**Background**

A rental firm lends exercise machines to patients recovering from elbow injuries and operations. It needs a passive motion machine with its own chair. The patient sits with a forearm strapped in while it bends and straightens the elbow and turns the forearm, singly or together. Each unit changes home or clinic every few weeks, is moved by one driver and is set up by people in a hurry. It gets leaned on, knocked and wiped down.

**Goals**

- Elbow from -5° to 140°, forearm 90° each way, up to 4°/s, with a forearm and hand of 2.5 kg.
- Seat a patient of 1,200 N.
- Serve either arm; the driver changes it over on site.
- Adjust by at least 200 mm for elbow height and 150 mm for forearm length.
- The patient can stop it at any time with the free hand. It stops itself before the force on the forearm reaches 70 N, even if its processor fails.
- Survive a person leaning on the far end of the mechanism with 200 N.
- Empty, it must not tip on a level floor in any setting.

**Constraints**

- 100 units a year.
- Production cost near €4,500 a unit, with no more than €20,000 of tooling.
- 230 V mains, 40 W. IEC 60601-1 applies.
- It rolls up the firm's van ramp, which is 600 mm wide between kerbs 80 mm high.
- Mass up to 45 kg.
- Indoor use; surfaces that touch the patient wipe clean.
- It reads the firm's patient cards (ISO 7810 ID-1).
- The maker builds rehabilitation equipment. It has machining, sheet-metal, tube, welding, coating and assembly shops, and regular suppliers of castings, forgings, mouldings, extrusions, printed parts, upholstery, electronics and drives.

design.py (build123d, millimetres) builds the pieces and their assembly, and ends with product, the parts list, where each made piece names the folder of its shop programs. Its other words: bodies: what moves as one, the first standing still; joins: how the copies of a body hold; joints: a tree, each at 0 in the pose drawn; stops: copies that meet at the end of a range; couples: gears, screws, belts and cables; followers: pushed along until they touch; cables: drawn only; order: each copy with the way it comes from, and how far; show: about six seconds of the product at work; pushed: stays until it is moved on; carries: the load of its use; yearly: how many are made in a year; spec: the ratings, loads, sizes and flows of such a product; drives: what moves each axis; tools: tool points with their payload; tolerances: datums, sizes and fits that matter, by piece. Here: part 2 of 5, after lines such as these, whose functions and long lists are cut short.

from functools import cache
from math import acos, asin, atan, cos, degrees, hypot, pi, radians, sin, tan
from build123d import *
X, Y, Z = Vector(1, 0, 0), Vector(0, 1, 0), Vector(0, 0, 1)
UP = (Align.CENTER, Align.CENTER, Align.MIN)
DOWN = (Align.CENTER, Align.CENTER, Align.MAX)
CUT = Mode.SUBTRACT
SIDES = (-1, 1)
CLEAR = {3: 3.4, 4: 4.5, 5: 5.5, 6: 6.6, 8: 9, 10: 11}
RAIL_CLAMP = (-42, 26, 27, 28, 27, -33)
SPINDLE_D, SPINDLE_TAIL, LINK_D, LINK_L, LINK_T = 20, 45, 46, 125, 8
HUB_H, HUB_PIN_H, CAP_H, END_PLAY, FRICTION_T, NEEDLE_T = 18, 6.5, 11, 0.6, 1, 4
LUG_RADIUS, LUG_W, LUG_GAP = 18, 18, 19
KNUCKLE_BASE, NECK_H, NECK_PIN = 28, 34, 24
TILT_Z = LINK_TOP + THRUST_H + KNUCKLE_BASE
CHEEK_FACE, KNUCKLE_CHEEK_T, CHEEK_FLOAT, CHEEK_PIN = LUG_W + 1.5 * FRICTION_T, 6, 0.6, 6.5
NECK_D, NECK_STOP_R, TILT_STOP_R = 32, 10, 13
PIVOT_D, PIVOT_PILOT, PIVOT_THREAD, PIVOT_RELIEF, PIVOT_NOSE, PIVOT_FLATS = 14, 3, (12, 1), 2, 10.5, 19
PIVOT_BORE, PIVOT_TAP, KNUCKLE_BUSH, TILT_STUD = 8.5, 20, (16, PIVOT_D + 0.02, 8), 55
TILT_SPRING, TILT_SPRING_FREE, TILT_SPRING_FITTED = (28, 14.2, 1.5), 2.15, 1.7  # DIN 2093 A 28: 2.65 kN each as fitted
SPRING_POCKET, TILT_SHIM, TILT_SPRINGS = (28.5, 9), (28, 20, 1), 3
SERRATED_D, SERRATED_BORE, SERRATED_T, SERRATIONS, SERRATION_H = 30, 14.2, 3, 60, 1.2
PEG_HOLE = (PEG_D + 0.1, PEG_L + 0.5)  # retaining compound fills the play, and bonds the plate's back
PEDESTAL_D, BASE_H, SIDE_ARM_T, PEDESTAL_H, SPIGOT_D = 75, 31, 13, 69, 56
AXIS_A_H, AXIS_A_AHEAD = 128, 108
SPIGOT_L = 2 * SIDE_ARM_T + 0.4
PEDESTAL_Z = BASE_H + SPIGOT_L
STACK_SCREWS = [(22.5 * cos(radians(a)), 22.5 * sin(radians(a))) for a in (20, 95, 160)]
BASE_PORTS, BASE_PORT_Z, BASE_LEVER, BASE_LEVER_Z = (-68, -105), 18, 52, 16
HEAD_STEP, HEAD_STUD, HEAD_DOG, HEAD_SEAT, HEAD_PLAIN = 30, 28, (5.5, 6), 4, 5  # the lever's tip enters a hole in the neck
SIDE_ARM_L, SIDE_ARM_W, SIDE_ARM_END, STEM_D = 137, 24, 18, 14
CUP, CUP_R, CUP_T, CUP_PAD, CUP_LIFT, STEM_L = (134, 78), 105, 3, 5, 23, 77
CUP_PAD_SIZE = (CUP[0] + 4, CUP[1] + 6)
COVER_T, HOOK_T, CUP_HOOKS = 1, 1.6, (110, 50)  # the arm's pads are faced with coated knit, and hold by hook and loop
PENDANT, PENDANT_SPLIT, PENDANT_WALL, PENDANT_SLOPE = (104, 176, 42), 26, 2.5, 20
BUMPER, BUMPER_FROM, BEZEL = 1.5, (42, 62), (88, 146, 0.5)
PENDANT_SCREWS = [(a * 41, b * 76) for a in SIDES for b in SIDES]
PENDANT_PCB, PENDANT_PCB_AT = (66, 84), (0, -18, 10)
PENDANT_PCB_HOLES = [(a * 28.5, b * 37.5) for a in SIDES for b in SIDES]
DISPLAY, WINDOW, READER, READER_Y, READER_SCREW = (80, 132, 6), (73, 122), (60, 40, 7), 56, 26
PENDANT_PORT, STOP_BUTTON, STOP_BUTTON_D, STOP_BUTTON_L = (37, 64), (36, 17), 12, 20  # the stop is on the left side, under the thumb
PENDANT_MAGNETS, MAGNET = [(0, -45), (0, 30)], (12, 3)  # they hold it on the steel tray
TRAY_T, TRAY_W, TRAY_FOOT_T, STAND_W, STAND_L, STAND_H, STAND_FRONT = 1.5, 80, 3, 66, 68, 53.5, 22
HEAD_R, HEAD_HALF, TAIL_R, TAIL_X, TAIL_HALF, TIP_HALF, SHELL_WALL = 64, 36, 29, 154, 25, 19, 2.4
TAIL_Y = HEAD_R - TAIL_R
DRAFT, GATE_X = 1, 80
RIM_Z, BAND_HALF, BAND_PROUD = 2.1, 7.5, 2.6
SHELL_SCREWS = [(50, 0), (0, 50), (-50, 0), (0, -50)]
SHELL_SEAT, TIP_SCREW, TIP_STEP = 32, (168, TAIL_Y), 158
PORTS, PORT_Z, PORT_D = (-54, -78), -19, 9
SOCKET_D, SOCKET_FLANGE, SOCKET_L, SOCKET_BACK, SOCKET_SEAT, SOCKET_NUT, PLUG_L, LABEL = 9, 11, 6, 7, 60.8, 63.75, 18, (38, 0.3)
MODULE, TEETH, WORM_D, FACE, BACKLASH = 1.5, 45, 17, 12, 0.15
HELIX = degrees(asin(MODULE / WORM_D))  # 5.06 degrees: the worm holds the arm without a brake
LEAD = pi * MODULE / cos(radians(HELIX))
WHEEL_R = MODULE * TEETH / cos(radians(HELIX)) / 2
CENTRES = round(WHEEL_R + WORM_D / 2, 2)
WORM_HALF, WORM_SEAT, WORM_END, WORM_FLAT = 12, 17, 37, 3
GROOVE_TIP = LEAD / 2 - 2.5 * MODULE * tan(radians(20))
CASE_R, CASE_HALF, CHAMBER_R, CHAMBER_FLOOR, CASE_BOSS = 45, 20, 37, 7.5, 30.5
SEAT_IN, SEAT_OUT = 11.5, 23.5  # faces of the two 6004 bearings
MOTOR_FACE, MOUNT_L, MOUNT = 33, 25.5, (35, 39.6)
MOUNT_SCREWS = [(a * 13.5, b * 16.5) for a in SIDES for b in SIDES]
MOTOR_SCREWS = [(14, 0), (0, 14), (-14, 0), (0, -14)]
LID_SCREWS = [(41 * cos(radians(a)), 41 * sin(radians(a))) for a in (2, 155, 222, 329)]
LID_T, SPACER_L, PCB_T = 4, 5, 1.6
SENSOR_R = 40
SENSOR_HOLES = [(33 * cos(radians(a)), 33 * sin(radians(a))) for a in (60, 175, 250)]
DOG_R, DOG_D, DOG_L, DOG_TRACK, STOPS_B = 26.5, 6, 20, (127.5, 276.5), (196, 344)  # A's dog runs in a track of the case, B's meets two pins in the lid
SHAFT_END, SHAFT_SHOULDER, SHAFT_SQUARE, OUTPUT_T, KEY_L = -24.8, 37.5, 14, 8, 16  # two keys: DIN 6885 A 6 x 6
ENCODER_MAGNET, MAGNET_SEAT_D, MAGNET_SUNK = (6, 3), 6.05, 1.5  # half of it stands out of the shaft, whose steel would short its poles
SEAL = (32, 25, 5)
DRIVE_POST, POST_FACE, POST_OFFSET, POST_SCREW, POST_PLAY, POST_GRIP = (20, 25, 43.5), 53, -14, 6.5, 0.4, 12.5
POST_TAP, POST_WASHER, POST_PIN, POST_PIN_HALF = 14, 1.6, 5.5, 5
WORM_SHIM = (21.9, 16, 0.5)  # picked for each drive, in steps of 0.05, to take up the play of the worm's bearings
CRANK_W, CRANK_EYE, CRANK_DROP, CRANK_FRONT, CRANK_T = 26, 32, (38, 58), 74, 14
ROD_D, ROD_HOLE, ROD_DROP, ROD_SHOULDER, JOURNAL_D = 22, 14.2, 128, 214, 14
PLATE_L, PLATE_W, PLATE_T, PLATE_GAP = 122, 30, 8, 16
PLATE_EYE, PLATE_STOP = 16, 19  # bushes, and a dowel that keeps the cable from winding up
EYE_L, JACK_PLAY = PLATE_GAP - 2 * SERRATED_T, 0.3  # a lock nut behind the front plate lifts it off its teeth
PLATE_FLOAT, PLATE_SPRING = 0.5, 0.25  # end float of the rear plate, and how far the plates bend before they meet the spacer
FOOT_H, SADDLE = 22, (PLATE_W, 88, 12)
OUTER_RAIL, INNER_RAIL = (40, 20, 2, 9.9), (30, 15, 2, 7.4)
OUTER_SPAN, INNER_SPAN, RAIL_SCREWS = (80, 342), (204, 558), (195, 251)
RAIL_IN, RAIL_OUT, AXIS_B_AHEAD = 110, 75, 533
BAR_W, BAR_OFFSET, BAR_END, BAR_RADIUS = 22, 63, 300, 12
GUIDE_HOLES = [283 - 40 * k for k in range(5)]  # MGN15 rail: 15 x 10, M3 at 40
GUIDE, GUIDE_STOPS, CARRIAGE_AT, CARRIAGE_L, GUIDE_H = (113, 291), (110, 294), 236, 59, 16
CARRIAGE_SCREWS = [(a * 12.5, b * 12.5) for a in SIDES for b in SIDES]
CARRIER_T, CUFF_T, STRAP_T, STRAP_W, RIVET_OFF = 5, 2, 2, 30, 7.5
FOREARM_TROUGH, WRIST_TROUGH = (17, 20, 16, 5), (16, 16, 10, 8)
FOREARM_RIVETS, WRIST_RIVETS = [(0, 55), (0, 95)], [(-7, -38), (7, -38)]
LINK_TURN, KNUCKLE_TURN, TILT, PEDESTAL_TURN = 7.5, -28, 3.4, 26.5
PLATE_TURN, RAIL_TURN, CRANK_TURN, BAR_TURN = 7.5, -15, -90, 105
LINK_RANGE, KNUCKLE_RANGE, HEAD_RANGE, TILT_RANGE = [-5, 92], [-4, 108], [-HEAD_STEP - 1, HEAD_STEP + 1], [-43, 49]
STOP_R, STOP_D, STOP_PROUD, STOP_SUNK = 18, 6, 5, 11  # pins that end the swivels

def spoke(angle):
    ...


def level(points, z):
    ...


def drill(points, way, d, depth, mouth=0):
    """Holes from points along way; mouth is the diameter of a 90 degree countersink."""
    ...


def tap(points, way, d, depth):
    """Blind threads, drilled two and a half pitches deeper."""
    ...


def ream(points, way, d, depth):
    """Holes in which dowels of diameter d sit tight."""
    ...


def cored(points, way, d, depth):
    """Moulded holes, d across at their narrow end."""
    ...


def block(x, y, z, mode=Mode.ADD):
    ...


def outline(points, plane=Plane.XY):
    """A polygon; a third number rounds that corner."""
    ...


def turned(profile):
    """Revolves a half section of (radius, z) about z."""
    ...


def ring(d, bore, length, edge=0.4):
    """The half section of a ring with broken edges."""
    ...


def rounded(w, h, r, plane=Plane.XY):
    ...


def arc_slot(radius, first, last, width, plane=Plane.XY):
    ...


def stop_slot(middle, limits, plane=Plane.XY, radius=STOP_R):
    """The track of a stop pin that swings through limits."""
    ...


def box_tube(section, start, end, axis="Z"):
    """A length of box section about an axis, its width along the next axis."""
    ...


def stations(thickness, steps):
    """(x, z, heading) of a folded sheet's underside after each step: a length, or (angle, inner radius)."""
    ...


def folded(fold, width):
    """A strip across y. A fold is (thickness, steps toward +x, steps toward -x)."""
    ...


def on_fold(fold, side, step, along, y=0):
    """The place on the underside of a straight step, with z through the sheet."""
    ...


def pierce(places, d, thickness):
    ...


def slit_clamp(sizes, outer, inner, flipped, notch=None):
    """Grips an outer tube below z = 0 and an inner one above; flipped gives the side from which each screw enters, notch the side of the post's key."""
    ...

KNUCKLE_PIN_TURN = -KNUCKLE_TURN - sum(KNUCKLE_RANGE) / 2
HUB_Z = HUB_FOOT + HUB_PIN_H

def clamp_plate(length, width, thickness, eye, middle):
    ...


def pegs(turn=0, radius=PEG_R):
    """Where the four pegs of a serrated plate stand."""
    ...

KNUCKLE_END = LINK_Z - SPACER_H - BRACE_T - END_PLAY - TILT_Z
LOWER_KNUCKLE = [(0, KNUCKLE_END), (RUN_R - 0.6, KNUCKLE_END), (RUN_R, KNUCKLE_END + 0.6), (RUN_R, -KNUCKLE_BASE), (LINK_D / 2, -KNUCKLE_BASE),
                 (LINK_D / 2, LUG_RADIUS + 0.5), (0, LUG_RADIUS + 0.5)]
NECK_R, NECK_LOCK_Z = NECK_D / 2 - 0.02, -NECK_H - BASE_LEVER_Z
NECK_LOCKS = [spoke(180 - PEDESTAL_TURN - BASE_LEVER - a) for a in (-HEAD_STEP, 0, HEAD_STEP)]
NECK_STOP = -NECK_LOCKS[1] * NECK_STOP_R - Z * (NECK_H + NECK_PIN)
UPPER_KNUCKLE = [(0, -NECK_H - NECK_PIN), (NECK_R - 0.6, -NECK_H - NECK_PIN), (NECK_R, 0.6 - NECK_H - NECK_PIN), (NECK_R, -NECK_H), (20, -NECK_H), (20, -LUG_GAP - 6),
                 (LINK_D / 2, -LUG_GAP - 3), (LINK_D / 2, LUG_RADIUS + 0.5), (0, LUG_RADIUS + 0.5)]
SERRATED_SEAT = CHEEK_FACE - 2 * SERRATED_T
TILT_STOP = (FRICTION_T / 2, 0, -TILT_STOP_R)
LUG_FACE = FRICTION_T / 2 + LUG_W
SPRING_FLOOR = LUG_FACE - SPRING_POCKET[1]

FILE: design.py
PIVOT_SEAT = SPRING_FLOOR + TILT_SHIM[2] + (TILT_SPRINGS - 1) * TILT_SPRING[2] + TILT_SPRING_FITTED
PIVOT_HEAD, PIVOT_SHOULDER, PIVOT_THREAD_END = LUG_FACE - PIVOT_SEAT, PIVOT_SEAT + FRICTION_T / 2 + PIVOT_PILOT, PIVOT_SEAT + SERRATED_SEAT
PIVOT_L, PIVOT_R = PIVOT_SEAT + CHEEK_FACE + KNUCKLE_CHEEK_T - 1, PIVOT_D / 2 - 0.02
TILT_PIVOT = [(0, -PIVOT_L), (PIVOT_NOSE / 2 - 0.4, -PIVOT_L), (PIVOT_NOSE / 2, 0.4 - PIVOT_L), (PIVOT_NOSE / 2, -PIVOT_THREAD_END), (PIVOT_THREAD[0] / 2, 0.75 - PIVOT_THREAD_END),
              (PIVOT_THREAD[0] / 2, -PIVOT_SHOULDER - PIVOT_RELIEF), (PIVOT_NOSE / 2, -PIVOT_SHOULDER - PIVOT_RELIEF), (PIVOT_NOSE / 2, -PIVOT_SHOULDER),
              (PIVOT_R - 0.2, -PIVOT_SHOULDER), (PIVOT_R, 0.2 - PIVOT_SHOULDER), (PIVOT_R, 0), (11.5, 0), (11.5, PIVOT_HEAD), (0, PIVOT_HEAD)]
# The neck's plate is turned so that its teeth lie in those of the cheek's plate at this tilt.
NECK_PEG_TURN = 180 / SERRATIONS - TILT
NECK_PEGS = [(SERRATED_SEAT, p.X, p.Y) for p in pegs(NECK_PEG_TURN)]


def tilt_track():
    return stop_slot(90 + sum(TILT_RANGE) / 2 - TILT, TILT_RANGE, Plane.YZ.offset(FRICTION_T / 2), TILT_STOP_R)


def knuckle(profile, eye):
    """A turned stem whose head is milled to one round lug beside the middle."""
    with BuildPart() as part:
        add(turned(profile))
        with BuildSketch(Plane.YZ):
            with Locations((0, -LUG_GAP)):
                Rectangle(60, 50, align=(Align.CENTER, Align.MIN))
            Circle(LUG_RADIUS, mode=CUT)
            Rectangle(2 * LUG_RADIUS, LUG_GAP, align=(Align.CENTER, Align.MAX), mode=CUT)
        extrude(amount=30, both=True, mode=CUT)
        block((-30, FRICTION_T / 2), (-30, 30), (-LUG_GAP, 30), CUT)
        block((FRICTION_T / 2 + LUG_W, 30), (-30, 30), (-LUG_GAP, 30), CUT)
        drill([(0, 0, 0)], X, eye, 30)
    return part.part


CHEEK_PINS = [(CHEEK_FLOAT - CHEEK_FACE, s * CHEEK_PIN, -(LUG_GAP + KNUCKLE_BASE) / 2) for s in SIDES]


def make_lower_knuckle():
    with BuildPart() as part:
        add(knuckle(LOWER_KNUCKLE, KNUCKLE_BUSH[0]))
        drill([(LUG_FACE, 0, 0)], -X, *SPRING_POCKET)
        block((-30, CHEEK_FLOAT - CHEEK_FACE), (-30, 30), (-30, 0), CUT)
        ream(CHEEK_PINS, X, 5, 11)
        extrude(tilt_track(), STOP_PROUD - FRICTION_T + 0.5, dir=X, mode=CUT)
        tap([(0, 0, KNUCKLE_END)], Z, 8, 13)
        ream([spoke(KNUCKLE_PIN_TURN - 90) * SPINDLE_D + Z * (HUB_Z - TILT_Z)], spoke(KNUCKLE_PIN_TURN + 90), 5, 2 * SPINDLE_D)
    return part.part


def make_upper_knuckle():
    with BuildPart() as part:
        add(knuckle(UPPER_KNUCKLE, PIVOT_THREAD[0]))
        drill([(FRICTION_T / 2, 0, 0)], X, PIVOT_D, PIVOT_PILOT)
        drill([(CHEEK_FACE, 0, 0)], -X, SERRATED_D + 0.4, 2 * SERRATED_T)
        drill(NECK_PEGS, -X, *PEG_HOLE)
        ream([TILT_STOP], X, STOP_D, STOP_SUNK + 0.5)
        ream([NECK_STOP], Z, STOP_D, STOP_SUNK + 1)
        for out in NECK_LOCKS:
            drill([out * NECK_D / 2 + Z * NECK_LOCK_Z], -out, HEAD_DOG[0] + 0.1, HEAD_SEAT)
    return part.part


def pivot_head():
    with BuildSketch() as head:
        RegularPolygon(PIVOT_FLATS / 2, 6, major_radius=False)
    return head.sketch


def make_tilt_pivot():  # the lever's stud runs through it and is threaded in its nose
    with BuildPart() as part:
        add(turned(TILT_PIVOT))
        extrude(pivot_head(), PIVOT_L, both=True, mode=Mode.INTERSECT)
        drill([(0, 0, -PIVOT_L)], Z, 8, PIVOT_TAP)
        drill([(0, 0, PIVOT_TAP - PIVOT_L)], Z, PIVOT_BORE, PIVOT_L)
    return part.part


def make_knuckle_cheek():  # it floats on its dowels and on the pivot's nose: the lever presses its teeth into the neck's
    with BuildPart() as part:
        with BuildSketch():
            Circle(LUG_RADIUS)
            Rectangle(2 * LUG_RADIUS, KNUCKLE_BASE - 0.3, align=(Align.CENTER, Align.MAX))
        extrude(amount=KNUCKLE_CHEEK_T)
        drill([(0, 0, 0)], Z, PIVOT_NOSE + 0.2, KNUCKLE_CHEEK_T)
        drill([(y, z, 0) for _, y, z in CHEEK_PINS], Z, 5.1, KNUCKLE_CHEEK_T)
        drill(pegs(), Z, *PEG_HOLE)
    return part.part


def make_friction_washer():
    with BuildPart() as part:
        Cylinder(LUG_RADIUS - 0.5, FRICTION_T, align=UP)
        drill([(0, 0, 0)], Z, PIVOT_D + 0.4, FRICTION_T)
        drill([(TILT_STOP_R, 0, 0)], Z, STOP_D + 0.4, FRICTION_T)
    return part.part


# ---------------------------------------------------------------- pedestal, arm cup and pendant

PEDESTAL_BASE = [(0, 0), (PEDESTAL_D / 2 - 0.6, 0), (PEDESTAL_D / 2, 0.6), (PEDESTAL_D / 2, BASE_H - 0.6), (PEDESTAL_D / 2 - 0.6, BASE_H), (0, BASE_H)]
CABLE_ROOM_R, CABLE_ROOM_W, CABLE_ROOM_DEPTH, NECK_BORE_L = 27, 15.6, 22, NECK_PIN + 0.5
BASE_SOCKET_SEAT = ((CABLE_ROOM_R + CABLE_ROOM_W / 2) ** 2 - (SOCKET_FLANGE / 2) ** 2) ** 0.5


def cable_room():
    return arc_slot(CABLE_ROOM_R, BASE_PORTS[1] - 6, BASE_PORTS[0] + 10, CABLE_ROOM_W, Plane.XY.offset(BASE_H))


def head_track():
    return stop_slot(BASE_LEVER + 180, HEAD_RANGE, Plane.XY.offset(BASE_H), NECK_STOP_R)


def make_pedestal_base():
    r = PEDESTAL_D / 2
    with BuildPart() as part:
        add(turned(PEDESTAL_BASE))
        drill(level(STACK_SCREWS, 0), Z, CLEAR[6], BASE_H)
        drill(level(STACK_SCREWS, 0), Z, 10.5, 7)
        drill([(0, 0, 0)], Z, NECK_D, NECK_BORE_L, NECK_D + 1)
        extrude(cable_room(), -CABLE_ROOM_DEPTH, mode=CUT)
        extrude(head_track(), NECK_BORE_L - BASE_H, mode=CUT)
        for a in BASE_PORTS:
            drill([spoke(a) * r + Z * BASE_PORT_Z], -spoke(a), PORT_D, 10)
        drill([spoke(BASE_LEVER) * r + Z * BASE_LEVER_Z], -spoke(BASE_LEVER), 8, r - NECK_D / 2 + 1)
        drill([spoke(BASE_LEVER) * r + Z * BASE_LEVER_Z], -spoke(BASE_LEVER), CLEAR[8], HEAD_PLAIN)
    return part.part


def side_arm_plan():
    tip = SIDE_ARM_L + SIDE_ARM_END
    with BuildSketch() as plan:
        Circle(PEDESTAL_D / 2)
        with Locations((tip / 2, 0)):
            RectangleRounded(tip, SIDE_ARM_W, 4)
        fillet([v for v in plan.vertices() if 20 < v.X < 50], 10)
    return plan.sketch


def make_side_arm():
    tip = SIDE_ARM_L + SIDE_ARM_END
    with BuildPart() as part:
        extrude(side_arm_plan(), SIDE_ARM_T)
        drill([(0, 0, SIDE_ARM_T)], -Z, SPIGOT_D, SIDE_ARM_T, SPIGOT_D + 1)
        drill([(SIDE_ARM_L, 0, SIDE_ARM_T)], -Z, STEM_D, SIDE_ARM_T, STEM_D + 1)
        drill([(tip, 0, SIDE_ARM_T / 2)], -X, 6, SIDE_ARM_END)
        drill([(-PEDESTAL_D / 2, 0, SIDE_ARM_T / 2)], X, 6, PEDESTAL_D / 2)  # a set screw holds it on the pedestal
    return part.part


PEDESTAL = [(0, 22), (12.5, 22), (12.5, -SPIGOT_L), (SPIGOT_D / 2 - 0.8, -SPIGOT_L), (SPIGOT_D / 2 - 0.05, 0.75 - SPIGOT_L), (SPIGOT_D / 2 - 0.05, 0),
            (PEDESTAL_D / 2 - 0.5, 0), (PEDESTAL_D / 2, 0.5), (PEDESTAL_D / 2, PEDESTAL_H, 3), (0, PEDESTAL_H)]
STUB_Z, STUB_Y = AXIS_A_H + POST_OFFSET - PEDESTAL_Z, POST_FACE + DRIVE_POST[2] - AXIS_A_AHEAD
PEDESTAL_PINS = [(0, STUB_Y, STUB_Z + s * POST_PIN) for s in SIDES]


def pedestal_socket():
    return rounded(DRIVE_POST[1] + POST_PLAY, DRIVE_POST[0] + POST_PLAY, 4, Plane((0, STUB_Y, STUB_Z), X, -Y))


def make_pedestal():
    r = PEDESTAL_D / 2
    with BuildPart() as part:
        add(turned(PEDESTAL))
        tap(level(STACK_SCREWS, -SPIGOT_L), Z, 6, 13)
        extrude(pedestal_socket(), r, mode=CUT)
        screws = [(s * POST_SCREW, r, STUB_Z) for s in SIDES]
        drill(screws, -Y, CLEAR[6], 2 * r)
        drill(screws, -Y, 11.5, r - STUB_Y - POST_GRIP)
        drill(PEDESTAL_PINS, Y, 4.02, POST_PIN_HALF + 1)
    return part.part


def cup_layer(lift, thickness, length, width):
    """An oval cut from a sheet that is rolled about y, its underside lift above z = 0."""
    with BuildPart() as blank:
        with BuildSketch(Plane.XY.offset(-1)):
            SlotOverall(length, width)
        extrude(amount=CUP_R / 2)
        with Locations(Pos(0, 0, CUP_R) * Rot(90, 0, 0) * Rot(0, 0, 90)):
            Cylinder(CUP_R - lift, 2 * width, mode=CUT)
    with BuildPart() as part:
        thicken(min(blank.faces().filter_by(GeomType.CYLINDER), key=lambda f: abs(f.center().X)), thickness)
    return part.part


def make_cup_saddle():
    return cup_layer(0, CUP_T, *CUP)


CUP_PAD_Z = CUP_T + HOOK_T
CUP_COVER_Z = CUP_PAD_Z + CUP_PAD
CUP_COVER_SIZE = (CUP_PAD_SIZE[0] * (CUP_R - CUP_COVER_Z) / (CUP_R - CUP_PAD_Z), CUP_PAD_SIZE[1])


def make_cup_pad():
    return cup_layer(CUP_PAD_Z, CUP_PAD, *CUP_PAD_SIZE)


def make_cup_cover():
    return cup_layer(CUP_COVER_Z, COVER_T, *CUP_COVER_SIZE)


def cup_strap_end(lift):
    """Along the saddle, round the pad's end, and back across the pad."""
    top = CUP_COVER_Z + COVER_T + lift
    return [0.1, (42, CUP_R), 2, (180, top / 2), 2, (-72, CUP_R - top - STRAP_T)]


CUP_STRAP = (STRAP_T, cup_strap_end(0.1), cup_strap_end(STRAP_T + 0.3))


def make_cup_strap():  # it is wrapped round the saddle and comes off to wash; its ends lap over the upper arm and hold by hook and loop; with no arm in the cup they lie folded on the pad
    return folded(CUP_STRAP, STRAP_W)


CUP_STEM = [(0, -STEM_L), (STEM_D / 2 - 0.8, -STEM_L), (STEM_D / 2 - 0.05, 0.75 - STEM_L), (STEM_D / 2 - 0.05, 0), (0, 0)]
TRAY_PIN = [(0, -28), (STEM_D / 2 - 0.8, -28), (STEM_D / 2 - 0.05, -27.25), (STEM_D / 2 - 0.05, 0), (11, 0), (11, 2), (5, 2), (5, 6), (0, 6)]


def make_cup_stem():
    return turned(CUP_STEM)


def make_tray_pin():
    return turned(TRAY_PIN)


STAND_T, STAND_CORNER = 1.5, 14
STAND_SIDE = [STAND_W / 2 - STAND_CORNER, (90, STAND_CORNER - STAND_T), STAND_L - STAND_CORNER]
STAND = (STAND_T, STAND_SIDE, STAND_SIDE)
TRAY = (TRAY_T, [PENDANT[1] / 2 - 1.9, (90, 2), PENDANT[2] - 3.6, (90, 2), 10], [56])


def make_tray_foot():
    with BuildPart() as part:
        extrude(rounded(STAND_W + 6, STAND_L + 16, STAND_CORNER, Plane((0, STAND_L / 2 - STAND_FRONT - 5, 0))), TRAY_FOOT_T)
        drill([(0, 0, 0)], Z, 10.2, TRAY_FOOT_T)
    return part.part


def make_tray_stand():
    """A wall round three sides of the foot: z runs from its front to the rear, and the tray lies on its sloping edges toward -y."""
    top = lambda z: 50 - STAND_H - (z - STAND_FRONT) * tan(radians(PENDANT_SLOPE))
    slope = [(top(0) + 0.5, -1), (top(0) + 0.5, STAND_CORNER + 2), (top(STAND_CORNER + 2), STAND_CORNER + 2), (top(STAND_L + 1), STAND_L + 1), (-60, STAND_L + 1), (-60, -1)]
    with BuildPart() as part:
        add(folded(STAND, 100))
        extrude(outline(slope, Plane.YZ), STAND_W, both=True, mode=CUT)
    return part.part


def make_pendant_tray():
    with BuildPart() as part:
        add(folded(TRAY, TRAY_W))
        with BuildSketch(Plane.YZ.offset(60)):  # the gap between the two hooks
            with Locations((0, 52)):
                SlotOverall(72, 36, rotation=90)
        extrude(amount=40, mode=CUT)
        fillet([e for e in part.edges().filter_by(Axis.Z) if e.center().Z > PENDANT[2]], 7)  # tips of the hooks
    return part.part


def pendant_body(inset):
    w, l, h = PENDANT
    with BuildPart() as part:
        extrude(rounded(w - 2 * inset, l - 2 * inset, 14 - inset, Plane.XY.offset(inset)), h - 2 * inset)
        fillet(part.faces().sort_by(Axis.Z)[0].edges(), 8 - inset)
        fillet(part.faces().sort_by(Axis.Z)[-1].edges(), 6 - inset)
    return part.part


def pendant_shell():
    """The whole case, with the bumpers on its four corners."""
    w, l, h = PENDANT
    with BuildPart() as part:
        add(pendant_body(-BUMPER))
        block((-BUMPER_FROM[0], BUMPER_FROM[0]), (-l, l), (-h, 2 * h), CUT)
        block((-w, w), (-BUMPER_FROM[1], BUMPER_FROM[1]), (-h, 2 * h), CUT)
        block((-w, w), (-l, l), (0, h), Mode.INTERSECT)
        add(pendant_body(0))
        add(pendant_body(PENDANT_WALL), mode=CUT)
    return part.part


TAPE_T = 0.8
DISPLAY_Z = PENDANT[2] - PENDANT_WALL - TAPE_T - DISPLAY[2]
PENDANT_PCB_SCREWS = [(x + PENDANT_PCB_AT[0], y + PENDANT_PCB_AT[1]) for x, y in PENDANT_PCB_HOLES]
READER_SCREWS = [(s * READER_SCREW, READER_Y) for s in SIDES]
GRIP_FLUTES = [(s * (PENDANT[0] / 2 + 2.3), y, 0) for s in SIDES for y in range(-54, 55, 12) if s > 0 or abs(y - STOP_BUTTON[0]) > STOP_BUTTON_D]


def make_pendant_base():
    w, l, h = PENDANT
    with BuildPart() as part:
        add(pendant_shell())
        block((-w, w), (-l, l), (PENDANT_SPLIT, h), CUT)
        for spots, r, top in ((PENDANT_SCREWS, 4.5, PENDANT_SPLIT), (PENDANT_PCB_SCREWS + READER_SCREWS, 3.5, PENDANT_PCB_AT[2])):
            with Locations(*level(spots, 2)):
                Cylinder(r, top - 2, align=UP)
        drill(level(PENDANT_SCREWS, 0), Z, 3.3, h)
        drill(level(PENDANT_SCREWS, 0), Z, 6.2, PENDANT_SPLIT - 4)
        drill(level(PENDANT_PCB_SCREWS + READER_SCREWS, PENDANT_PCB_AT[2]), -Z, 2.3, 8.6)
        block((-28, 28), (l / 2 - 5, l), (11, 13), CUT)  # slot for an ISO 7810 ID-1 card
        drill([(*PENDANT_PORT, 0)], Z, PORT_D, 4)
        drill([(-w / 2, *STOP_BUTTON)], X, STOP_BUTTON_D + 0.3, 4)
        with Locations(*level(PENDANT_MAGNETS, 2)):
            Cylinder(MAGNET[0] / 2 + 2, MAGNET[1], align=UP)
        drill(level(PENDANT_MAGNETS, 0), Z, MAGNET[0] + 0.3, MAGNET[1])
        drill(GRIP_FLUTES, Z, 6, h)
    return part.part


def make_pendant_top():
    w, l, h = PENDANT
    with BuildPart() as part:
        add(pendant_shell())
        block((-w, w), (-l, l), (0, PENDANT_SPLIT), CUT)
        with Locations(*level(PENDANT_SCREWS, PENDANT_SPLIT)):
            Cylinder(3.8, h - PENDANT_SPLIT - 2, align=UP)
        with BuildSketch(Plane.XY.offset(DISPLAY_Z + 2)):  # frame round the display
            Rectangle(DISPLAY[0] + 4, DISPLAY[1] + 4)
            Rectangle(DISPLAY[0] + 0.5, DISPLAY[1] + 0.5, mode=CUT)
        extrude(amount=DISPLAY[2] + TAPE_T - 1.5)
        drill(level(PENDANT_SCREWS, PENDANT_SPLIT), Z, 2.3, 11)
        drill(GRIP_FLUTES, Z, 6, h)
        extrude(rounded(*BEZEL[:2], 5, Plane.XY.offset(h)), -BEZEL[2], mode=CUT)
        loft([rounded(*WINDOW, 1, Plane.XY.offset(h - PENDANT_WALL - 0.1)), rounded(WINDOW[0] + 4, WINDOW[1] + 4, 3, Plane.XY.offset(h + 0.1))], ruled=True, mode=CUT)
    return part.part


def circuit_board(size, holes):
    with BuildPart() as part:
        extrude(rounded(*size, 3), PCB_T)
        drill(level(holes, 0), Z, 3.2, PCB_T)
    return part.part


def make_pendant_board():
    return circuit_board(PENDANT_PCB, PENDANT_PCB_HOLES)


# ---------------------------------------------------------------- drive unit, used for A and for B

def keyhole(inset, z):
    """The round head with its tangent tail."""
    with BuildSketch(Plane.XY.offset(z)) as sketch:
        r, tail = HEAD_R - inset, TAIL_R - inset
        throat = ((r ** 2 - (TAIL_Y - tail) ** 2) ** 0.5, TAIL_Y - tail)
        with BuildLine():
            ThreePointArc((0, r), (0, -r), throat)
            Line(throat, (TAIL_X, throat[1]))
            ThreePointArc((TAIL_X, throat[1]), (TAIL_X + tail, TAIL_Y), (TAIL_X, r))
            Line((TAIL_X, r), (0, r))
        make_face()
        fillet(sketch.vertices().sort_by_distance((*throat, 0))[0], 12 + inset)
    return sketch.sketch


@cache
def shell_body(inset):
    """One half of the housing, toward +z, so far inside its skin."""
    r, top, low = HEAD_R - inset, HEAD_HALF - inset, RIM_Z - bool(inset)
    with BuildPart() as part:
        extrude(keyhole(inset, low), TAIL_HALF - inset - low, taper=DRAFT)
        fillet(part.faces().sort_by(Axis.Z)[-1].edges(), 8 - inset)
        step = [(TIP_STEP - inset / 2, TIP_HALF - inset), (220, TIP_HALF - inset), (220, 40), (TIP_STEP - inset / 2 - 7, 40)]
        extrude(outline(step, Plane.XZ), 100, both=True, mode=CUT)
        add(turned([(0, low), (r - 0.05, low), (r - 0.4, 19), (r - 1.4, top - 1, 7 - inset), (25, top), (0, top)]))
    return part.part


@cache
def shell():
    with BuildPart() as part:
        add(shell_body(0))
        add(shell_body(SHELL_WALL), mode=CUT)
        with Locations(*level(SHELL_SCREWS, CASE_HALF)):  # pillars stand on the gear case
            Cone(4.3, 4.5, SHELL_SEAT - CASE_HALF, align=UP)
        with Locations(*level(SHELL_SCREWS, SHELL_SEAT - 2)):
            Cone(6.1, 6.2, 4.4, align=UP)
        with Locations((*TIP_SCREW, 0)):
            Cone(4.2, 4.4, TIP_HALF - 1, align=UP)
        cored(level(SHELL_SCREWS, CASE_HALF), Z, CLEAR[4], SHELL_SEAT - CASE_HALF)
        drill(level(SHELL_SCREWS, SHELL_SEAT), Z, 8.5, 10)
        add(post_notch(), mode=CUT)
    return part.part


POST_WAY = ((POST_FACE, 85), (POST_OFFSET - DRIVE_POST[0] / 2 - 0.5, POST_OFFSET + DRIVE_POST[0] / 2 + 0.5), (-DRIVE_POST[1] / 2 - 0.5, DRIVE_POST[1] / 2 + 0.5))


def post_notch(far=POST_WAY[0][1]):
    (near, _), (low, high), (_, top) = POST_WAY
    return extrude(outline([(low - 1, 0), (high + 1, 0), (high, top), (low, top)], Plane.YZ.offset(near)), far - near, dir=X, mode=Mode.PRIVATE)


def make_inner_shell():
    with BuildPart() as part:
        add(shell())
        drill([(0, 0, 0)], Z, SEAL[1] + 2, 50)
        drill([(*TIP_SCREW, 0)], Z, 5, 6)  # seat of the insert
        cored([(*TIP_SCREW, 6)], Z, 4.4, TIP_HALF - SHELL_WALL - 6)
    return part.part


def outer_moulding():
    with BuildPart() as part:
        add(shell().mirror(Plane.XY))
        with Locations((*TIP_SCREW, 1 - TIP_HALF)):
            Cone(6, 5.9, 3, align=UP)
        cored([(*TIP_SCREW, 0)], -Z, CLEAR[4], TIP_HALF - 2)
        drill([(*TIP_SCREW, 2 - TIP_HALF)], -Z, 8, 5)
        drill([(0, 0, -HEAD_HALF)], Z, *LABEL)  # seat of the round label
    return part.part


def make_outer_shell():
    with BuildPart() as part:
        add(outer_moulding())
        for a in PORTS:
            drill([spoke(a) * (HEAD_R + 1) + Z * PORT_Z], -spoke(a), PORT_D, 6)
    return part.part


def make_seam_band():
    with BuildPart() as part:
        extrude(keyhole(-BAND_PROUD, -BAND_HALF), 2 * BAND_HALF, dir=Z)
        for face in (0, -1):
            chamfer(part.faces().sort_by(Axis.Z)[face].edges(), 1.2)
        for s in SIDES:  # the shells' rims sit in these rebates
            extrude(keyhole(-0.2, s * RIM_Z), BAND_HALF, dir=Z * s, mode=CUT)
        extrude(keyhole(SHELL_WALL, 0), BAND_HALF, both=True, mode=CUT)
        block(*POST_WAY, CUT)
        for s in SIDES:  # room for the shells' gate marks
            block((GATE_X - 5, GATE_X + 5), (HEAD_R, HEAD_R + 1), (s * RIM_Z, s * BAND_HALF), CUT)
    return part.part


CASE_OUTLINE = [(MOTOR_FACE, 59, 2), (-12, 59, 12), (-27.5, 53.4, 3), (-29, 36, 12), (-44, 20, 25), (-46.5, 6.5, 6.5), (-56, 5.5, 4.5), (-56, -5.5, 4.5),
                (-46.5, -6.5, 6.5), (-43, -22, 25), (-22, -43, 25), (-6.5, -46.5, 6.5), (-5.5, -56, 4.5), (5.5, -56, 4.5), (6.5, -46.5, 6.5), (26, -41, 25),
                (38, -28, 8), (53, -28), (55, -24.5), (55, 8, 4), (45, 18.5, 4), (MOTOR_FACE, 18.5, 6.5)]
CASE_BOSS_R, CASE_TAP, DOG_TOP, KNOCK_OUT = 26, 9.2, 13.5, 10
CASE_PINS = [(POST_FACE, POST_OFFSET + s * POST_PIN, 0) for s in SIDES]


def dog_track():
    return arc_slot(DOG_R, *DOG_TRACK, DOG_D + 0.6, Plane.XY.offset(CHAMBER_FLOOR))

def make_gear_case():
    with BuildPart() as part:
        extrude(outline(CASE_OUTLINE), CASE_HALF, both=True)
        Cylinder(CASE_BOSS_R, CASE_BOSS, align=UP)
        drill([(0, 0, -CASE_HALF)], Z, 2 * CHAMBER_R, CASE_HALF + CHAMBER_FLOOR, 2 * CHAMBER_R + 1)
        drill([(0, 0, CHAMBER_FLOOR)], Z, 42, SEAT_OUT - CHAMBER_FLOOR, 43)  # 6004
        drill([(0, 0, SEAT_OUT)], Z, 36, 1.5)
        drill([(0, 0, CASE_BOSS)], -Z, SEAL[0], 7, SEAL[0] + 1)  # seal 25 x 32 x 5
        extrude(dog_track(), DOG_TOP + 0.5 - CHAMBER_FLOOR, mode=CUT)
        tap(level(LID_SCREWS, -CASE_HALF), Z, 4, CASE_TAP)
        for s in SIDES:
            tap(level(SHELL_SCREWS, s * CASE_HALF), Z * -s, 4, CASE_TAP)
        drill([(MOTOR_FACE, CENTRES, 0)], -X, 22, MOTOR_FACE + WORM_SEAT, 23)  # 708 angular-contact bearings, face to face
        drill([(-WORM_SEAT, CENTRES, 0)], -X, 21.99, 7)
        drill([(-WORM_SEAT - 7, CENTRES, 0)], -X, 18, 1)
        drill([(-WORM_SEAT - 7, CENTRES, 0)], -X, KNOCK_OUT, 8)  # to drift the far bearing out
        tap([(MOTOR_FACE, CENTRES + y, z) for y, z in MOUNT_SCREWS], -X, 3, 6)
        block((POST_FACE, 60), [POST_OFFSET + s * (DRIVE_POST[0] + POST_PLAY) / 2 for s in SIDES], (-30, 30), CUT)
        tap([(POST_FACE, POST_OFFSET, s * POST_SCREW) for s in SIDES], -X, 6, POST_TAP)
        drill(CASE_PINS, -X, 4.02, POST_PIN_HALF + 1)
    return part.part


LID_FACE = -CASE_HALF - LID_T
GEAR_LID = [(18, -26), (22, -26), (23, LID_FACE), (CASE_R - 0.5, LID_FACE), (CASE_R, LID_FACE + 0.5), (CASE_R, -CASE_HALF), (CHAMBER_R - 0.02, -CASE_HALF),
            (CHAMBER_R - 0.02, -16.6), (CHAMBER_R - 0.6, -16), (23, -16), (23, -SEAT_IN), (21.5, -SEAT_IN), (21, -SEAT_IN - 0.5), (21, -SEAT_OUT - 0.1), (18, -SEAT_OUT - 0.1)]
LID_STOPS = [spoke(a) * DOG_R + Z * LID_FACE for a in STOPS_B]


def make_gear_lid():
    with BuildPart() as part:
        add(turned(GEAR_LID))
        drill(level(LID_SCREWS, LID_FACE), Z, CLEAR[4], LID_T)
        drill(level(SENSOR_HOLES, LID_FACE), Z, 3, 8)
        ream(LID_STOPS, Z, STOP_D, 8)
    return part.part


SHAFT_TOP, FLATS_FOOT = SHAFT_SHOULDER + OUTPUT_T - 0.6, SHAFT_SHOULDER - 0.6
SEAT_R = 10.004  # k5
MAGNET_FLOOR = SHAFT_END + MAGNET_SUNK
OUTPUT_SHAFT = [(0, MAGNET_FLOOR), (MAGNET_SEAT_D / 2, MAGNET_FLOOR), (MAGNET_SEAT_D / 2, SHAFT_END), (9.4, SHAFT_END), (SEAT_R, SHAFT_END + 0.6), (SEAT_R, FACE / 2),
                (13, FACE / 2), (13, SEAT_IN), (SEAT_R, SEAT_IN), (SEAT_R, SHAFT_TOP - 0.6), (9.4, SHAFT_TOP), (0, SHAFT_TOP)]
KEY_Z, KEY_FLOOR, KEY_SEAT = -2.4, 6.5, 5.98  # 6 P9


def make_output_shaft():
    with BuildPart() as part:
        add(turned(OUTPUT_SHAFT))
        tap([(0, 0, SHAFT_TOP)], -Z, 8, 15.5)
        with BuildSketch(Plane.XY.offset(FLATS_FOOT)):
            Circle(15)
            Rectangle(SHAFT_SQUARE, SHAFT_SQUARE, mode=CUT)
        extrude(amount=OUTPUT_T + 1, mode=CUT)
        with BuildSketch(*[Plane((s * KEY_FLOOR, 0, KEY_Z), Z, X * s) for s in SIDES]):
            SlotOverall(KEY_L, KEY_SEAT)
        extrude(amount=5, mode=CUT)
    return part.part


OUTPUT_SLEEVE = ring(SEAL[1], 20.05, SHAFT_SHOULDER - SEAT_OUT)


def make_output_sleeve():  # the arm is drawn against it, and it against the bearing's inner ring; the seal runs on it
    return turned(OUTPUT_SLEEVE)


def throat(z):
    """How far the teeth stand out at height z, to wrap round the worm's pitch cylinder."""
    return hypot(WORM_D / 2, z) - WORM_D / 2


def tooth_gap(z):
    """The involute gap on +y, at height z."""
    pressure = atan(tan(radians(20)) / cos(radians(HELIX)))
    base, root, out = WHEEL_R * cos(pressure), WHEEL_R - 1.25 * MODULE + throat(z), WHEEL_R + MODULE + 0.8
    involute = lambda a: tan(a) - a
    half = lambda r: pi / TEETH / 2 + (BACKLASH / 2 - throat(z) * tan(pressure)) / WHEEL_R - involute(pressure) + involute(acos(base / r))
    flank = [(r, half(r)) for r in (root + 0.45, (root + 0.45 + out) / 2, out)]
    foot = (root, flank[0][1] - 0.25 / root)
    at = lambda p, side: spoke(90 + degrees(z * tan(radians(HELIX)) / WHEEL_R + side * p[1])) * p[0] + Z * z
    return Wire([Edge.make_line(at(foot, -1), at(foot, 1)), Edge.make_line(at(foot, 1), at(flank[0], 1)), Edge.make_three_point_arc(*[at(p, 1) for p in flank]),
                 Edge.make_line(at(flank[2], 1), at(flank[2], -1)), Edge.make_three_point_arc(*[at(p, -1) for p in flank[::-1]]), Edge.make_line(at(flank[0], -1), at(foot, -1))])


WHEEL_HUB, KEYWAY = 1 - SEAT_IN, 12.8
WHEEL_BLANK = [(10.01, WHEEL_HUB + 0.5), (10.51, WHEEL_HUB), (17, WHEEL_HUB), (17, -FACE / 2), (WHEEL_R + MODULE, -FACE / 2), (WHEEL_R + MODULE, FACE / 2), (10.51, FACE / 2), (10.01, FACE / 2 - 0.5)]
WHEEL_HOLES, WHEEL_HOLE_D = [spoke(a) * 23 + Z * FACE / 2 for a in range(45, 360, 45)], 8


def make_worm_wheel():
    """A gear maker's stock wheel, throated by a hob like the worm, so that they meet along a line. They run in 15 g of synthetic worm gear grease."""
    gap = Solid.make_loft([tooth_gap(k * (FACE + 0.4) / 6) for k in range(-3, 4)])
    with BuildPart() as part:
        add(turned(WHEEL_BLANK))
        block((-KEYWAY, KEYWAY), (-3, 3), (-20, 20), CUT)
        ream([(DOG_R, 0, FACE / 2)], -Z, DOG_D, FACE)
        drill(WHEEL_HOLES, -Z, WHEEL_HOLE_D, FACE)
        with PolarLocations(0, TEETH):
            add(gap, mode=CUT)
    return part.part


WORM_TIP, WORM_ROOT = WORM_D / 2 + MODULE, WORM_D / 2 - 1.25 * MODULE
WORM_R, WORM_PILOT = 4.0045, 3.995  # m5, and g6 for the far end, which slides into its bearing
WORM_BLANK = [(0, -WORM_SEAT - 7), (3.6, -WORM_SEAT - 7), (WORM_PILOT, -WORM_SEAT - 6.6), (WORM_PILOT, -WORM_SEAT), (5.5, -WORM_SEAT), (5.5, -WORM_HALF), (WORM_TIP - 2, -WORM_HALF),
              (WORM_TIP, 2 - WORM_HALF), (WORM_TIP, WORM_HALF - 2), (WORM_TIP - 2, WORM_HALF), (5.5, WORM_HALF), (5.5, WORM_SEAT), (WORM_R, WORM_SEAT),
              (WORM_R, WORM_END - 0.5), (3.5, WORM_END), (0, WORM_END)]
COUPLING_D, COUPLING_L, COUPLING_HUB, MOUNT_NOSE = 17, 21, 7, MOTOR_FACE - WORM_SEAT - 7 - WORM_SHIM[2]
COUPLING_X = WORM_END - COUPLING_HUB + 0.05


def make_worm():
    out = WORM_TIP + 0.5
    wide = GROOVE_TIP / 2 + (out - WORM_ROOT) * tan(radians(20))
    with BuildPart() as groove:
        with BuildLine() as path:
            Helix(LEAD, LEAD, WORM_D / 2)
        sweep(outline([(WORM_ROOT, -GROOVE_TIP / 2), (out, -wide), (out, wide), (WORM_ROOT, GROOVE_TIP / 2)], Plane.XZ), path.line, is_frenet=True)
    with BuildPart() as part:
        add(turned(WORM_BLANK))
        for k in range(-4, 3):
            add(Pos(0, 0, (k + 0.5) * LEAD) * groove.part, mode=CUT)
        block((WORM_FLAT, 5), (-5, 5), (COUPLING_X - 0.1, 50), CUT)
    return part.part


def make_motor_mount():
    with BuildPart() as part:
        extrude(rounded(*MOUNT, 4), MOUNT_L)
        Cylinder(10.98, MOUNT_NOSE, align=DOWN)  # pilots in the worm's bore and presses the shim onto its bearing
        drill([(0, 0, -MOUNT_NOSE)], Z, 18, MOUNT_NOSE + 1)
        drill([(0, 0, MOUNT_L)], -Z, 20, MOUNT_L - 0.8)
        drill([(0, 0, MOUNT_L)], -Z, 22.05, 2.5)
        drill(level(MOUNT_SCREWS + MOTOR_SCREWS, 0), Z, CLEAR[3], MOUNT_L)
        drill(level(MOTOR_SCREWS, 0), Z, 5.8, MOUNT_L - 7)
    return part.part


def make_sensor_board():
    with BuildPart() as part:
        Cylinder(SENSOR_R, PCB_T, align=UP)
        drill(level(SENSOR_HOLES, 0), Z, 3.2, PCB_T)
    return part.part


def make_drive_post():
    with BuildPart() as part:
        extrude(rounded(*DRIVE_POST[:2], 4), DRIVE_POST[2])
        drill([(0, s * POST_SCREW, 0) for s in SIDES], Z, CLEAR[6], DRIVE_POST[2])
        for z, way in ((0, Z), (DRIVE_POST[2], -Z)):  # dowels that clock it at each end
            ream([(s * POST_PIN, 0, z) for s in SIDES], way, 4, POST_PIN_HALF + 0.5)
    return part.part


# ---------------------------------------------------------------- crank, side plates and rail

EYE_SQUARE, EYE_PILOT, EYE_MOUTH = SHAFT_SQUARE - 0.04, SHAFT_SQUARE + 0.2, SHAFT_SQUARE + 1.5


def shaft_eye():
    """A broached square, which the output screw draws tight onto the shaft's"""
    with BuildPart() as eye:
        Cylinder(EYE_PILOT / 2, OUTPUT_T, align=UP)
        Cone(EYE_MOUTH / 2, EYE_PILOT / 2, (EYE_MOUTH - EYE_PILOT) / 2, align=UP)
        Box(EYE_SQUARE, EYE_SQUARE, OUTPUT_T, align=UP)
    return eye.part


def make_crank_arm():
    w, (near, far), front = CRANK_W / 2, CRANK_DROP, CRANK_T - CRANK_FRONT
    with BuildPart() as part:
        extrude(outline([(0, -w), (near, -w, 6), (near, front), (far, front), (far, w, 10), (0, w)]), OUTPUT_T, dir=Z)
        Cylinder(CRANK_EYE / 2, OUTPUT_T, align=UP)
        add(shaft_eye(), mode=CUT)
    return part.part


def make_crank_plate():
    w, (near, far), side = ROD_D / 2, CRANK_DROP, SHAFT_SHOULDER + OUTPUT_T
    with BuildPart() as part:
        with BuildSketch():
            add(outline([(-w, -ROD_DROP), (w, -ROD_DROP), (w, -far, 5), (side, -far), (side, -near), (-w, -near, 3)]))
            with Locations((0, -ROD_DROP)):
                Circle(PLATE_W / 2)
        extrude(amount=CRANK_T, dir=Z)
        drill([(0, -ROD_DROP, 0)], Z, ROD_HOLE, CRANK_T)
    return part.part


ROD_L, PLATE_STACK = ROD_SHOULDER - CRANK_FRONT, 2 * PLATE_T + PLATE_GAP + 0.6
JOURNAL_R = JOURNAL_D / 2 - 0.02
CROSS_ROD = [(0, -CRANK_T + 2), (6.5, -CRANK_T + 2), (7, -CRANK_T + 2.5), (7, 0), (ROD_D / 2, 0), (ROD_D / 2, ROD_L - 20), (13, ROD_L - 18), (13, ROD_L - PLATE_FLOAT),
             (JOURNAL_R, ROD_L - PLATE_FLOAT, 0.5), (JOURNAL_R, ROD_L + PLATE_STACK - 0.5), (JOURNAL_R - 0.5, ROD_L + PLATE_STACK), (0, ROD_L + PLATE_STACK)]
ROD_HUB = ring(PLATE_W, JOURNAL_D, EYE_L)
FOOT_PIN = [(0, -4.5), (8.5, -4.5), (9.5, -3.5), (9.5, -PLATE_FLOAT), (JOURNAL_R, -PLATE_FLOAT), (JOURNAL_R, PLATE_STACK - 0.5), (JOURNAL_R - 0.5, PLATE_STACK), (0, PLATE_STACK)]
PLATE_SPACER = ring(24, 16, PLATE_GAP - PLATE_SPRING)
HUB_PIN_Z, END_SLOT = PLATE_T + EYE_L / 2, 1.5
# The plates of hub and foot are turned so that their teeth lie in those of the front plate at this setting.
HUB_PEG_TURN, FOOT_PEG_TURN = 180 / SERRATIONS - PLATE_TURN, (180 / SERRATIONS + RAIL_TURN) % (360 / SERRATIONS)
HUB_PEGS, FOOT_PEGS = ([p + Z * EYE_L for p in pegs(turn)] for turn in (HUB_PEG_TURN, FOOT_PEG_TURN))
PLATE_PEGS = [p + X * s * PLATE_L / 2 for s in SIDES for p in pegs()]


def make_cross_rod():
    end = ROD_L + PLATE_STACK
    with BuildPart() as part:
        add(turned(CROSS_ROD))
        block((-END_SLOT / 2, END_SLOT / 2), (-ROD_D, ROD_D), (end - END_SLOT, end), CUT)
        ream([(0, -ROD_D, ROD_L + HUB_PIN_Z)], Y, 5, 2 * ROD_D)
    return part.part


def make_rod_hub():
    with BuildPart() as part:
        add(turned(ROD_HUB))
        ream([(0, -ROD_D, EYE_L / 2)], Y, 5, 2 * ROD_D)
        drill(HUB_PEGS, -Z, *PEG_HOLE)
    return part.part


def make_rear_side_plate():
    with BuildPart() as part:
        add(clamp_plate(PLATE_L, PLATE_W, PLATE_T, PLATE_EYE, 8))
        ream([(PLATE_STOP - PLATE_L / 2, 0, 0)], Z, 5, PLATE_T)
    return part.part


def make_front_side_plate():
    with BuildPart() as part:
        add(clamp_plate(PLATE_L, PLATE_W, PLATE_T, PLATE_EYE, CLEAR[8]))
        drill(PLATE_PEGS, Z, *PEG_HOLE)
    return part.part


def make_plate_spacer():  # the plates press the teeth together with 0.7 kN at each eye; what more the lever gives bears on this ring
    return turned(PLATE_SPACER)


def make_foot_pin():
    with BuildPart() as part:
        add(turned(FOOT_PIN))
        block((-ROD_D, ROD_D), (-END_SLOT / 2, END_SLOT / 2), (PLATE_STACK - END_SLOT, PLATE_STACK), CUT)
        ream([(-PLATE_W / 2, 0, HUB_PIN_Z)], X, 4, PLATE_W)
    return part.part


def make_rail_foot():
    with BuildPart() as part:
        with BuildSketch():
            Circle(PLATE_W / 2)
            Rectangle(PLATE_W, FOOT_H, align=(Align.CENTER, Align.MIN))
        extrude(amount=EYE_L)
        drill([(0, 0, 0)], Z, JOURNAL_D, EYE_L)
        ream([(-PLATE_W / 2, 0, EYE_L / 2)], X, 4, PLATE_W)
        drill(FOOT_PEGS, -Z, *PEG_HOLE)
    return part.part


def make_rail_saddle():
    with BuildPart() as part:
        extrude(rounded(*SADDLE[:2], 3), SADDLE[2])
        drill([(0, s * (RAIL_SCREWS[1] - RAIL_SCREWS[0]) / 2, 0) for s in SIDES], Z, 5, SADDLE[2])
    return part.part


# Rails run forward along z; their y points up.
def make_outer_rail():
    h = OUTER_RAIL[1] / 2
    with BuildPart() as part:
        add(box_tube(OUTER_RAIL, *OUTER_SPAN))
        drill([(0, -h, z) for z in RAIL_SCREWS], Y, CLEAR[5], 3)
        drill([(0, h, z) for z in RAIL_SCREWS], -Y, 10.5, 3)
    return part.part


SLOT_W, SLOT_END = 10.5, RAIL_SCREWS[1] + RAIL_IN - 0.5
RAIL_CORE, RAIL_CORE_R = (20, 10.5, 28), 4


def rail_slot():  # the heads of the rail screws run in it
    with BuildSketch(Plane((0, -INNER_RAIL[1] / 2, SLOT_END), -Z, -Y)) as slot:
        SlotCenterPoint(((SLOT_END - INNER_SPAN[0]) / 2, 0), (0, 0), SLOT_W)
    return slot.sketch


def head_window():  # the heads of the post's screws pass through it and bear on the core
    with BuildSketch(Plane((0, -INNER_RAIL[1] / 2, AXIS_B_AHEAD), Z, -Y)) as window:
        SlotCenterToCenter(2 * POST_SCREW, 11.5)
    return window.sketch


def make_inner_rail():
    h = INNER_RAIL[1] / 2
    with BuildPart() as part:
        add(box_tube(INNER_RAIL, *INNER_SPAN))
        extrude(rail_slot(), -3, mode=CUT)
        extrude(head_window(), -3, mode=CUT)
        drill([(0, -h, AXIS_B_AHEAD + s * POST_SCREW) for s in SIDES], Y, CLEAR[6], 2 * h)
        drill([(s * POST_PIN, h, AXIS_B_AHEAD) for s in SIDES], -Y, 4.02, 3)
    return part.part


def make_rail_slider():
    w, h, wall, r = OUTER_RAIL
    rear, nose = INNER_SPAN[0] - 4, OUTER_SPAN[1] - RAIL_OUT
    with BuildPart() as part:
        extrude(rounded(w - 2 * wall - 0.4, h - 2 * wall - 0.3, r - wall - 0.15, Plane.XY.offset(rear)), nose - rear)
        extrude(rounded(*INNER_RAIL[:2], INNER_RAIL[3], Plane.XY.offset(INNER_SPAN[0])), 100, mode=CUT)
        block((-11.5, 11.5), (-h, h), (INNER_SPAN[0], nose), CUT)  # two shoes embrace the tube's round edges
        extrude(rounded(INNER_RAIL[0] - 3.95, INNER_RAIL[1] - 3.95, INNER_RAIL[3] - 2, Plane.XY.offset(INNER_SPAN[0])), 25)
        block((-SLOT_W / 2, SLOT_W / 2), (-h, -4.5), (rear, nose), CUT)
    return part.part


def make_rail_core():  # takes the pressure of the post's screws
    with BuildPart() as part:
        extrude(rounded(*RAIL_CORE[:2], RAIL_CORE_R), RAIL_CORE[2] / 2, both=True)
        drill([(s * POST_PIN, RAIL_CORE[1] / 2, 0) for s in SIDES], -Y, 4.1, POST_PIN_HALF)
        drill([(0, -6, s * POST_SCREW) for s in SIDES], Y, CLEAR[6], 12)
    return part.part


def make_rail_clamp():
    return slit_clamp(RAIL_CLAMP, OUTER_RAIL, INNER_RAIL, (-1, 1))


# ---------------------------------------------------------------- cuff bar and cuffs

BAR_FLAT = SHAFT_SHOULDER + OUTPUT_T + BAR_RADIUS
CUFF_BAR = (OUTPUT_T, [BAR_OFFSET - OUTPUT_T - BAR_RADIUS, (90, BAR_RADIUS), BAR_END - BAR_FLAT], [16])


def make_cuff_bar():
    with BuildPart() as part:
        add(folded(CUFF_BAR, BAR_W))
        fillet(part.edges().filter_by(Axis.Z).group_by(Axis.X)[0], 9)
        fillet(part.edges().filter_by(Axis.X).group_by(Axis.Z)[-1], 3)
        add(shaft_eye(), mode=CUT)
        drill([(BAR_OFFSET, 0, z - SHAFT_SHOULDER) for z in GUIDE_HOLES], -X, 3, OUTPUT_T)
        ream([(BAR_OFFSET, 0, z - SHAFT_SHOULDER) for z in GUIDE_STOPS], -X, 4, OUTPUT_T)
    return part.part


# Carrier and cuffs: z points from the carriage into the cuff, y toward the elbow.
def make_cuff_carrier():
    with BuildPart() as part:
        extrude(outline([(-16.5, -48, 4), (16.5, -48, 4), (16.5, 105, 4), (-16.5, 105, 4)]), CARRIER_T, dir=Z)
        drill(level(CARRIAGE_SCREWS, 0), Z, CLEAR[3], CARRIER_T)
        drill(level(WRIST_RIVETS + FOREARM_RIVETS, 0), Z, 4.1, CARRIER_T)
    return part.part


def cuff_fold(section, thickness, lift, rim):
    """The trough of a cuff, for a layer whose underside lies lift inside the shell's."""
    flat, radius, facet, _ = section
    r = radius + CUFF_T - lift - thickness
    steps = [flat, (50, r), facet, (40, r), rim]
    return (thickness, steps, steps)


def shell_fold(section):
    return cuff_fold(section, CUFF_T, 0, 8)


def pad_fold(section):
    return cuff_fold(section, section[3], CUFF_T, PAD_RIM)


def cover_fold(section):
    return cuff_fold(section, COVER_T, CUFF_T + section[3], PAD_RIM)


def cuff_rim(section):
    """Half the shell's width, and the height at which its sides stand upright."""
    return stations(CUFF_T, shell_fold(section)[1])[-2][:2]


PAD_Z, PAD_RIM = CUFF_T + HOOK_T, 9.4
STRAP_TAIL = (STRAP_T, [3, (18, 16), 11], [3])
STRAP_FLANK, STRAP_FACET = 4, 6  # the straight steps of a strap that carry its tail and its rivets


def strap_halves(section, corner, lean, wrap=0, flat=3.5):
    """From the crown down to a riveted facet, and wrap degrees on: the inner half, and the outer one that laps over it and holds by hook and loop."""
    a, t, r = radians(lean), STRAP_T, section[1] + CUFF_T
    crown = (cuff_rim(section)[0] + t - 3 - flat * cos(a) - (corner + t) * (1 - sin(a))) / sin(a) - t
    end = [section[2], (wrap, r), 2] if wrap else [section[2]]
    side = lambda lift: [3, (lean, crown + lift), flat - lift * tan(a), (90 - lean, corner), 12 + lift / cos(a), (40, r), *end]
    return (t, side(0), [3, (lean, crown), 2]), (t, side(t), [3, (lean, crown + t), flat, (45, corner + t), 3])


FOREARM_STRAPS, WRIST_STRAPS = strap_halves(FOREARM_TROUGH, 38, 25), strap_halves(WRIST_TROUGH, 12, 20, 20)


def rivet_places(cuff):
    _, middle, straps, section = cuff
    return [on_fold(shell_fold(section), s, 2, section[2] / 2, y - middle + k * RIVET_OFF) for y in straps for s in SIDES for k in SIDES]


def trough(fold, length, corner):
    with BuildPart() as part:
        add(folded(fold, length))
        fillet([e for e in part.edges().group_by(Axis.Z)[-1] if e.length < 10], corner)
    return part.part


def cuff_shell(cuff, rivets):
    length, middle, _, section = cuff
    with BuildPart() as part:
        add(trough(shell_fold(section), length, 7))
        pierce(rivet_places(cuff), 4.1, CUFF_T)
        drill([(x, y - middle, 0) for x, y in rivets], Z, 4.1, CUFF_T)
        for x, y in CARRIAGE_SCREWS:
            if abs(y - middle) < length / 2:
                drill([(x, y - middle, 0)], Z, 6.5, CUFF_T)
    return part.part
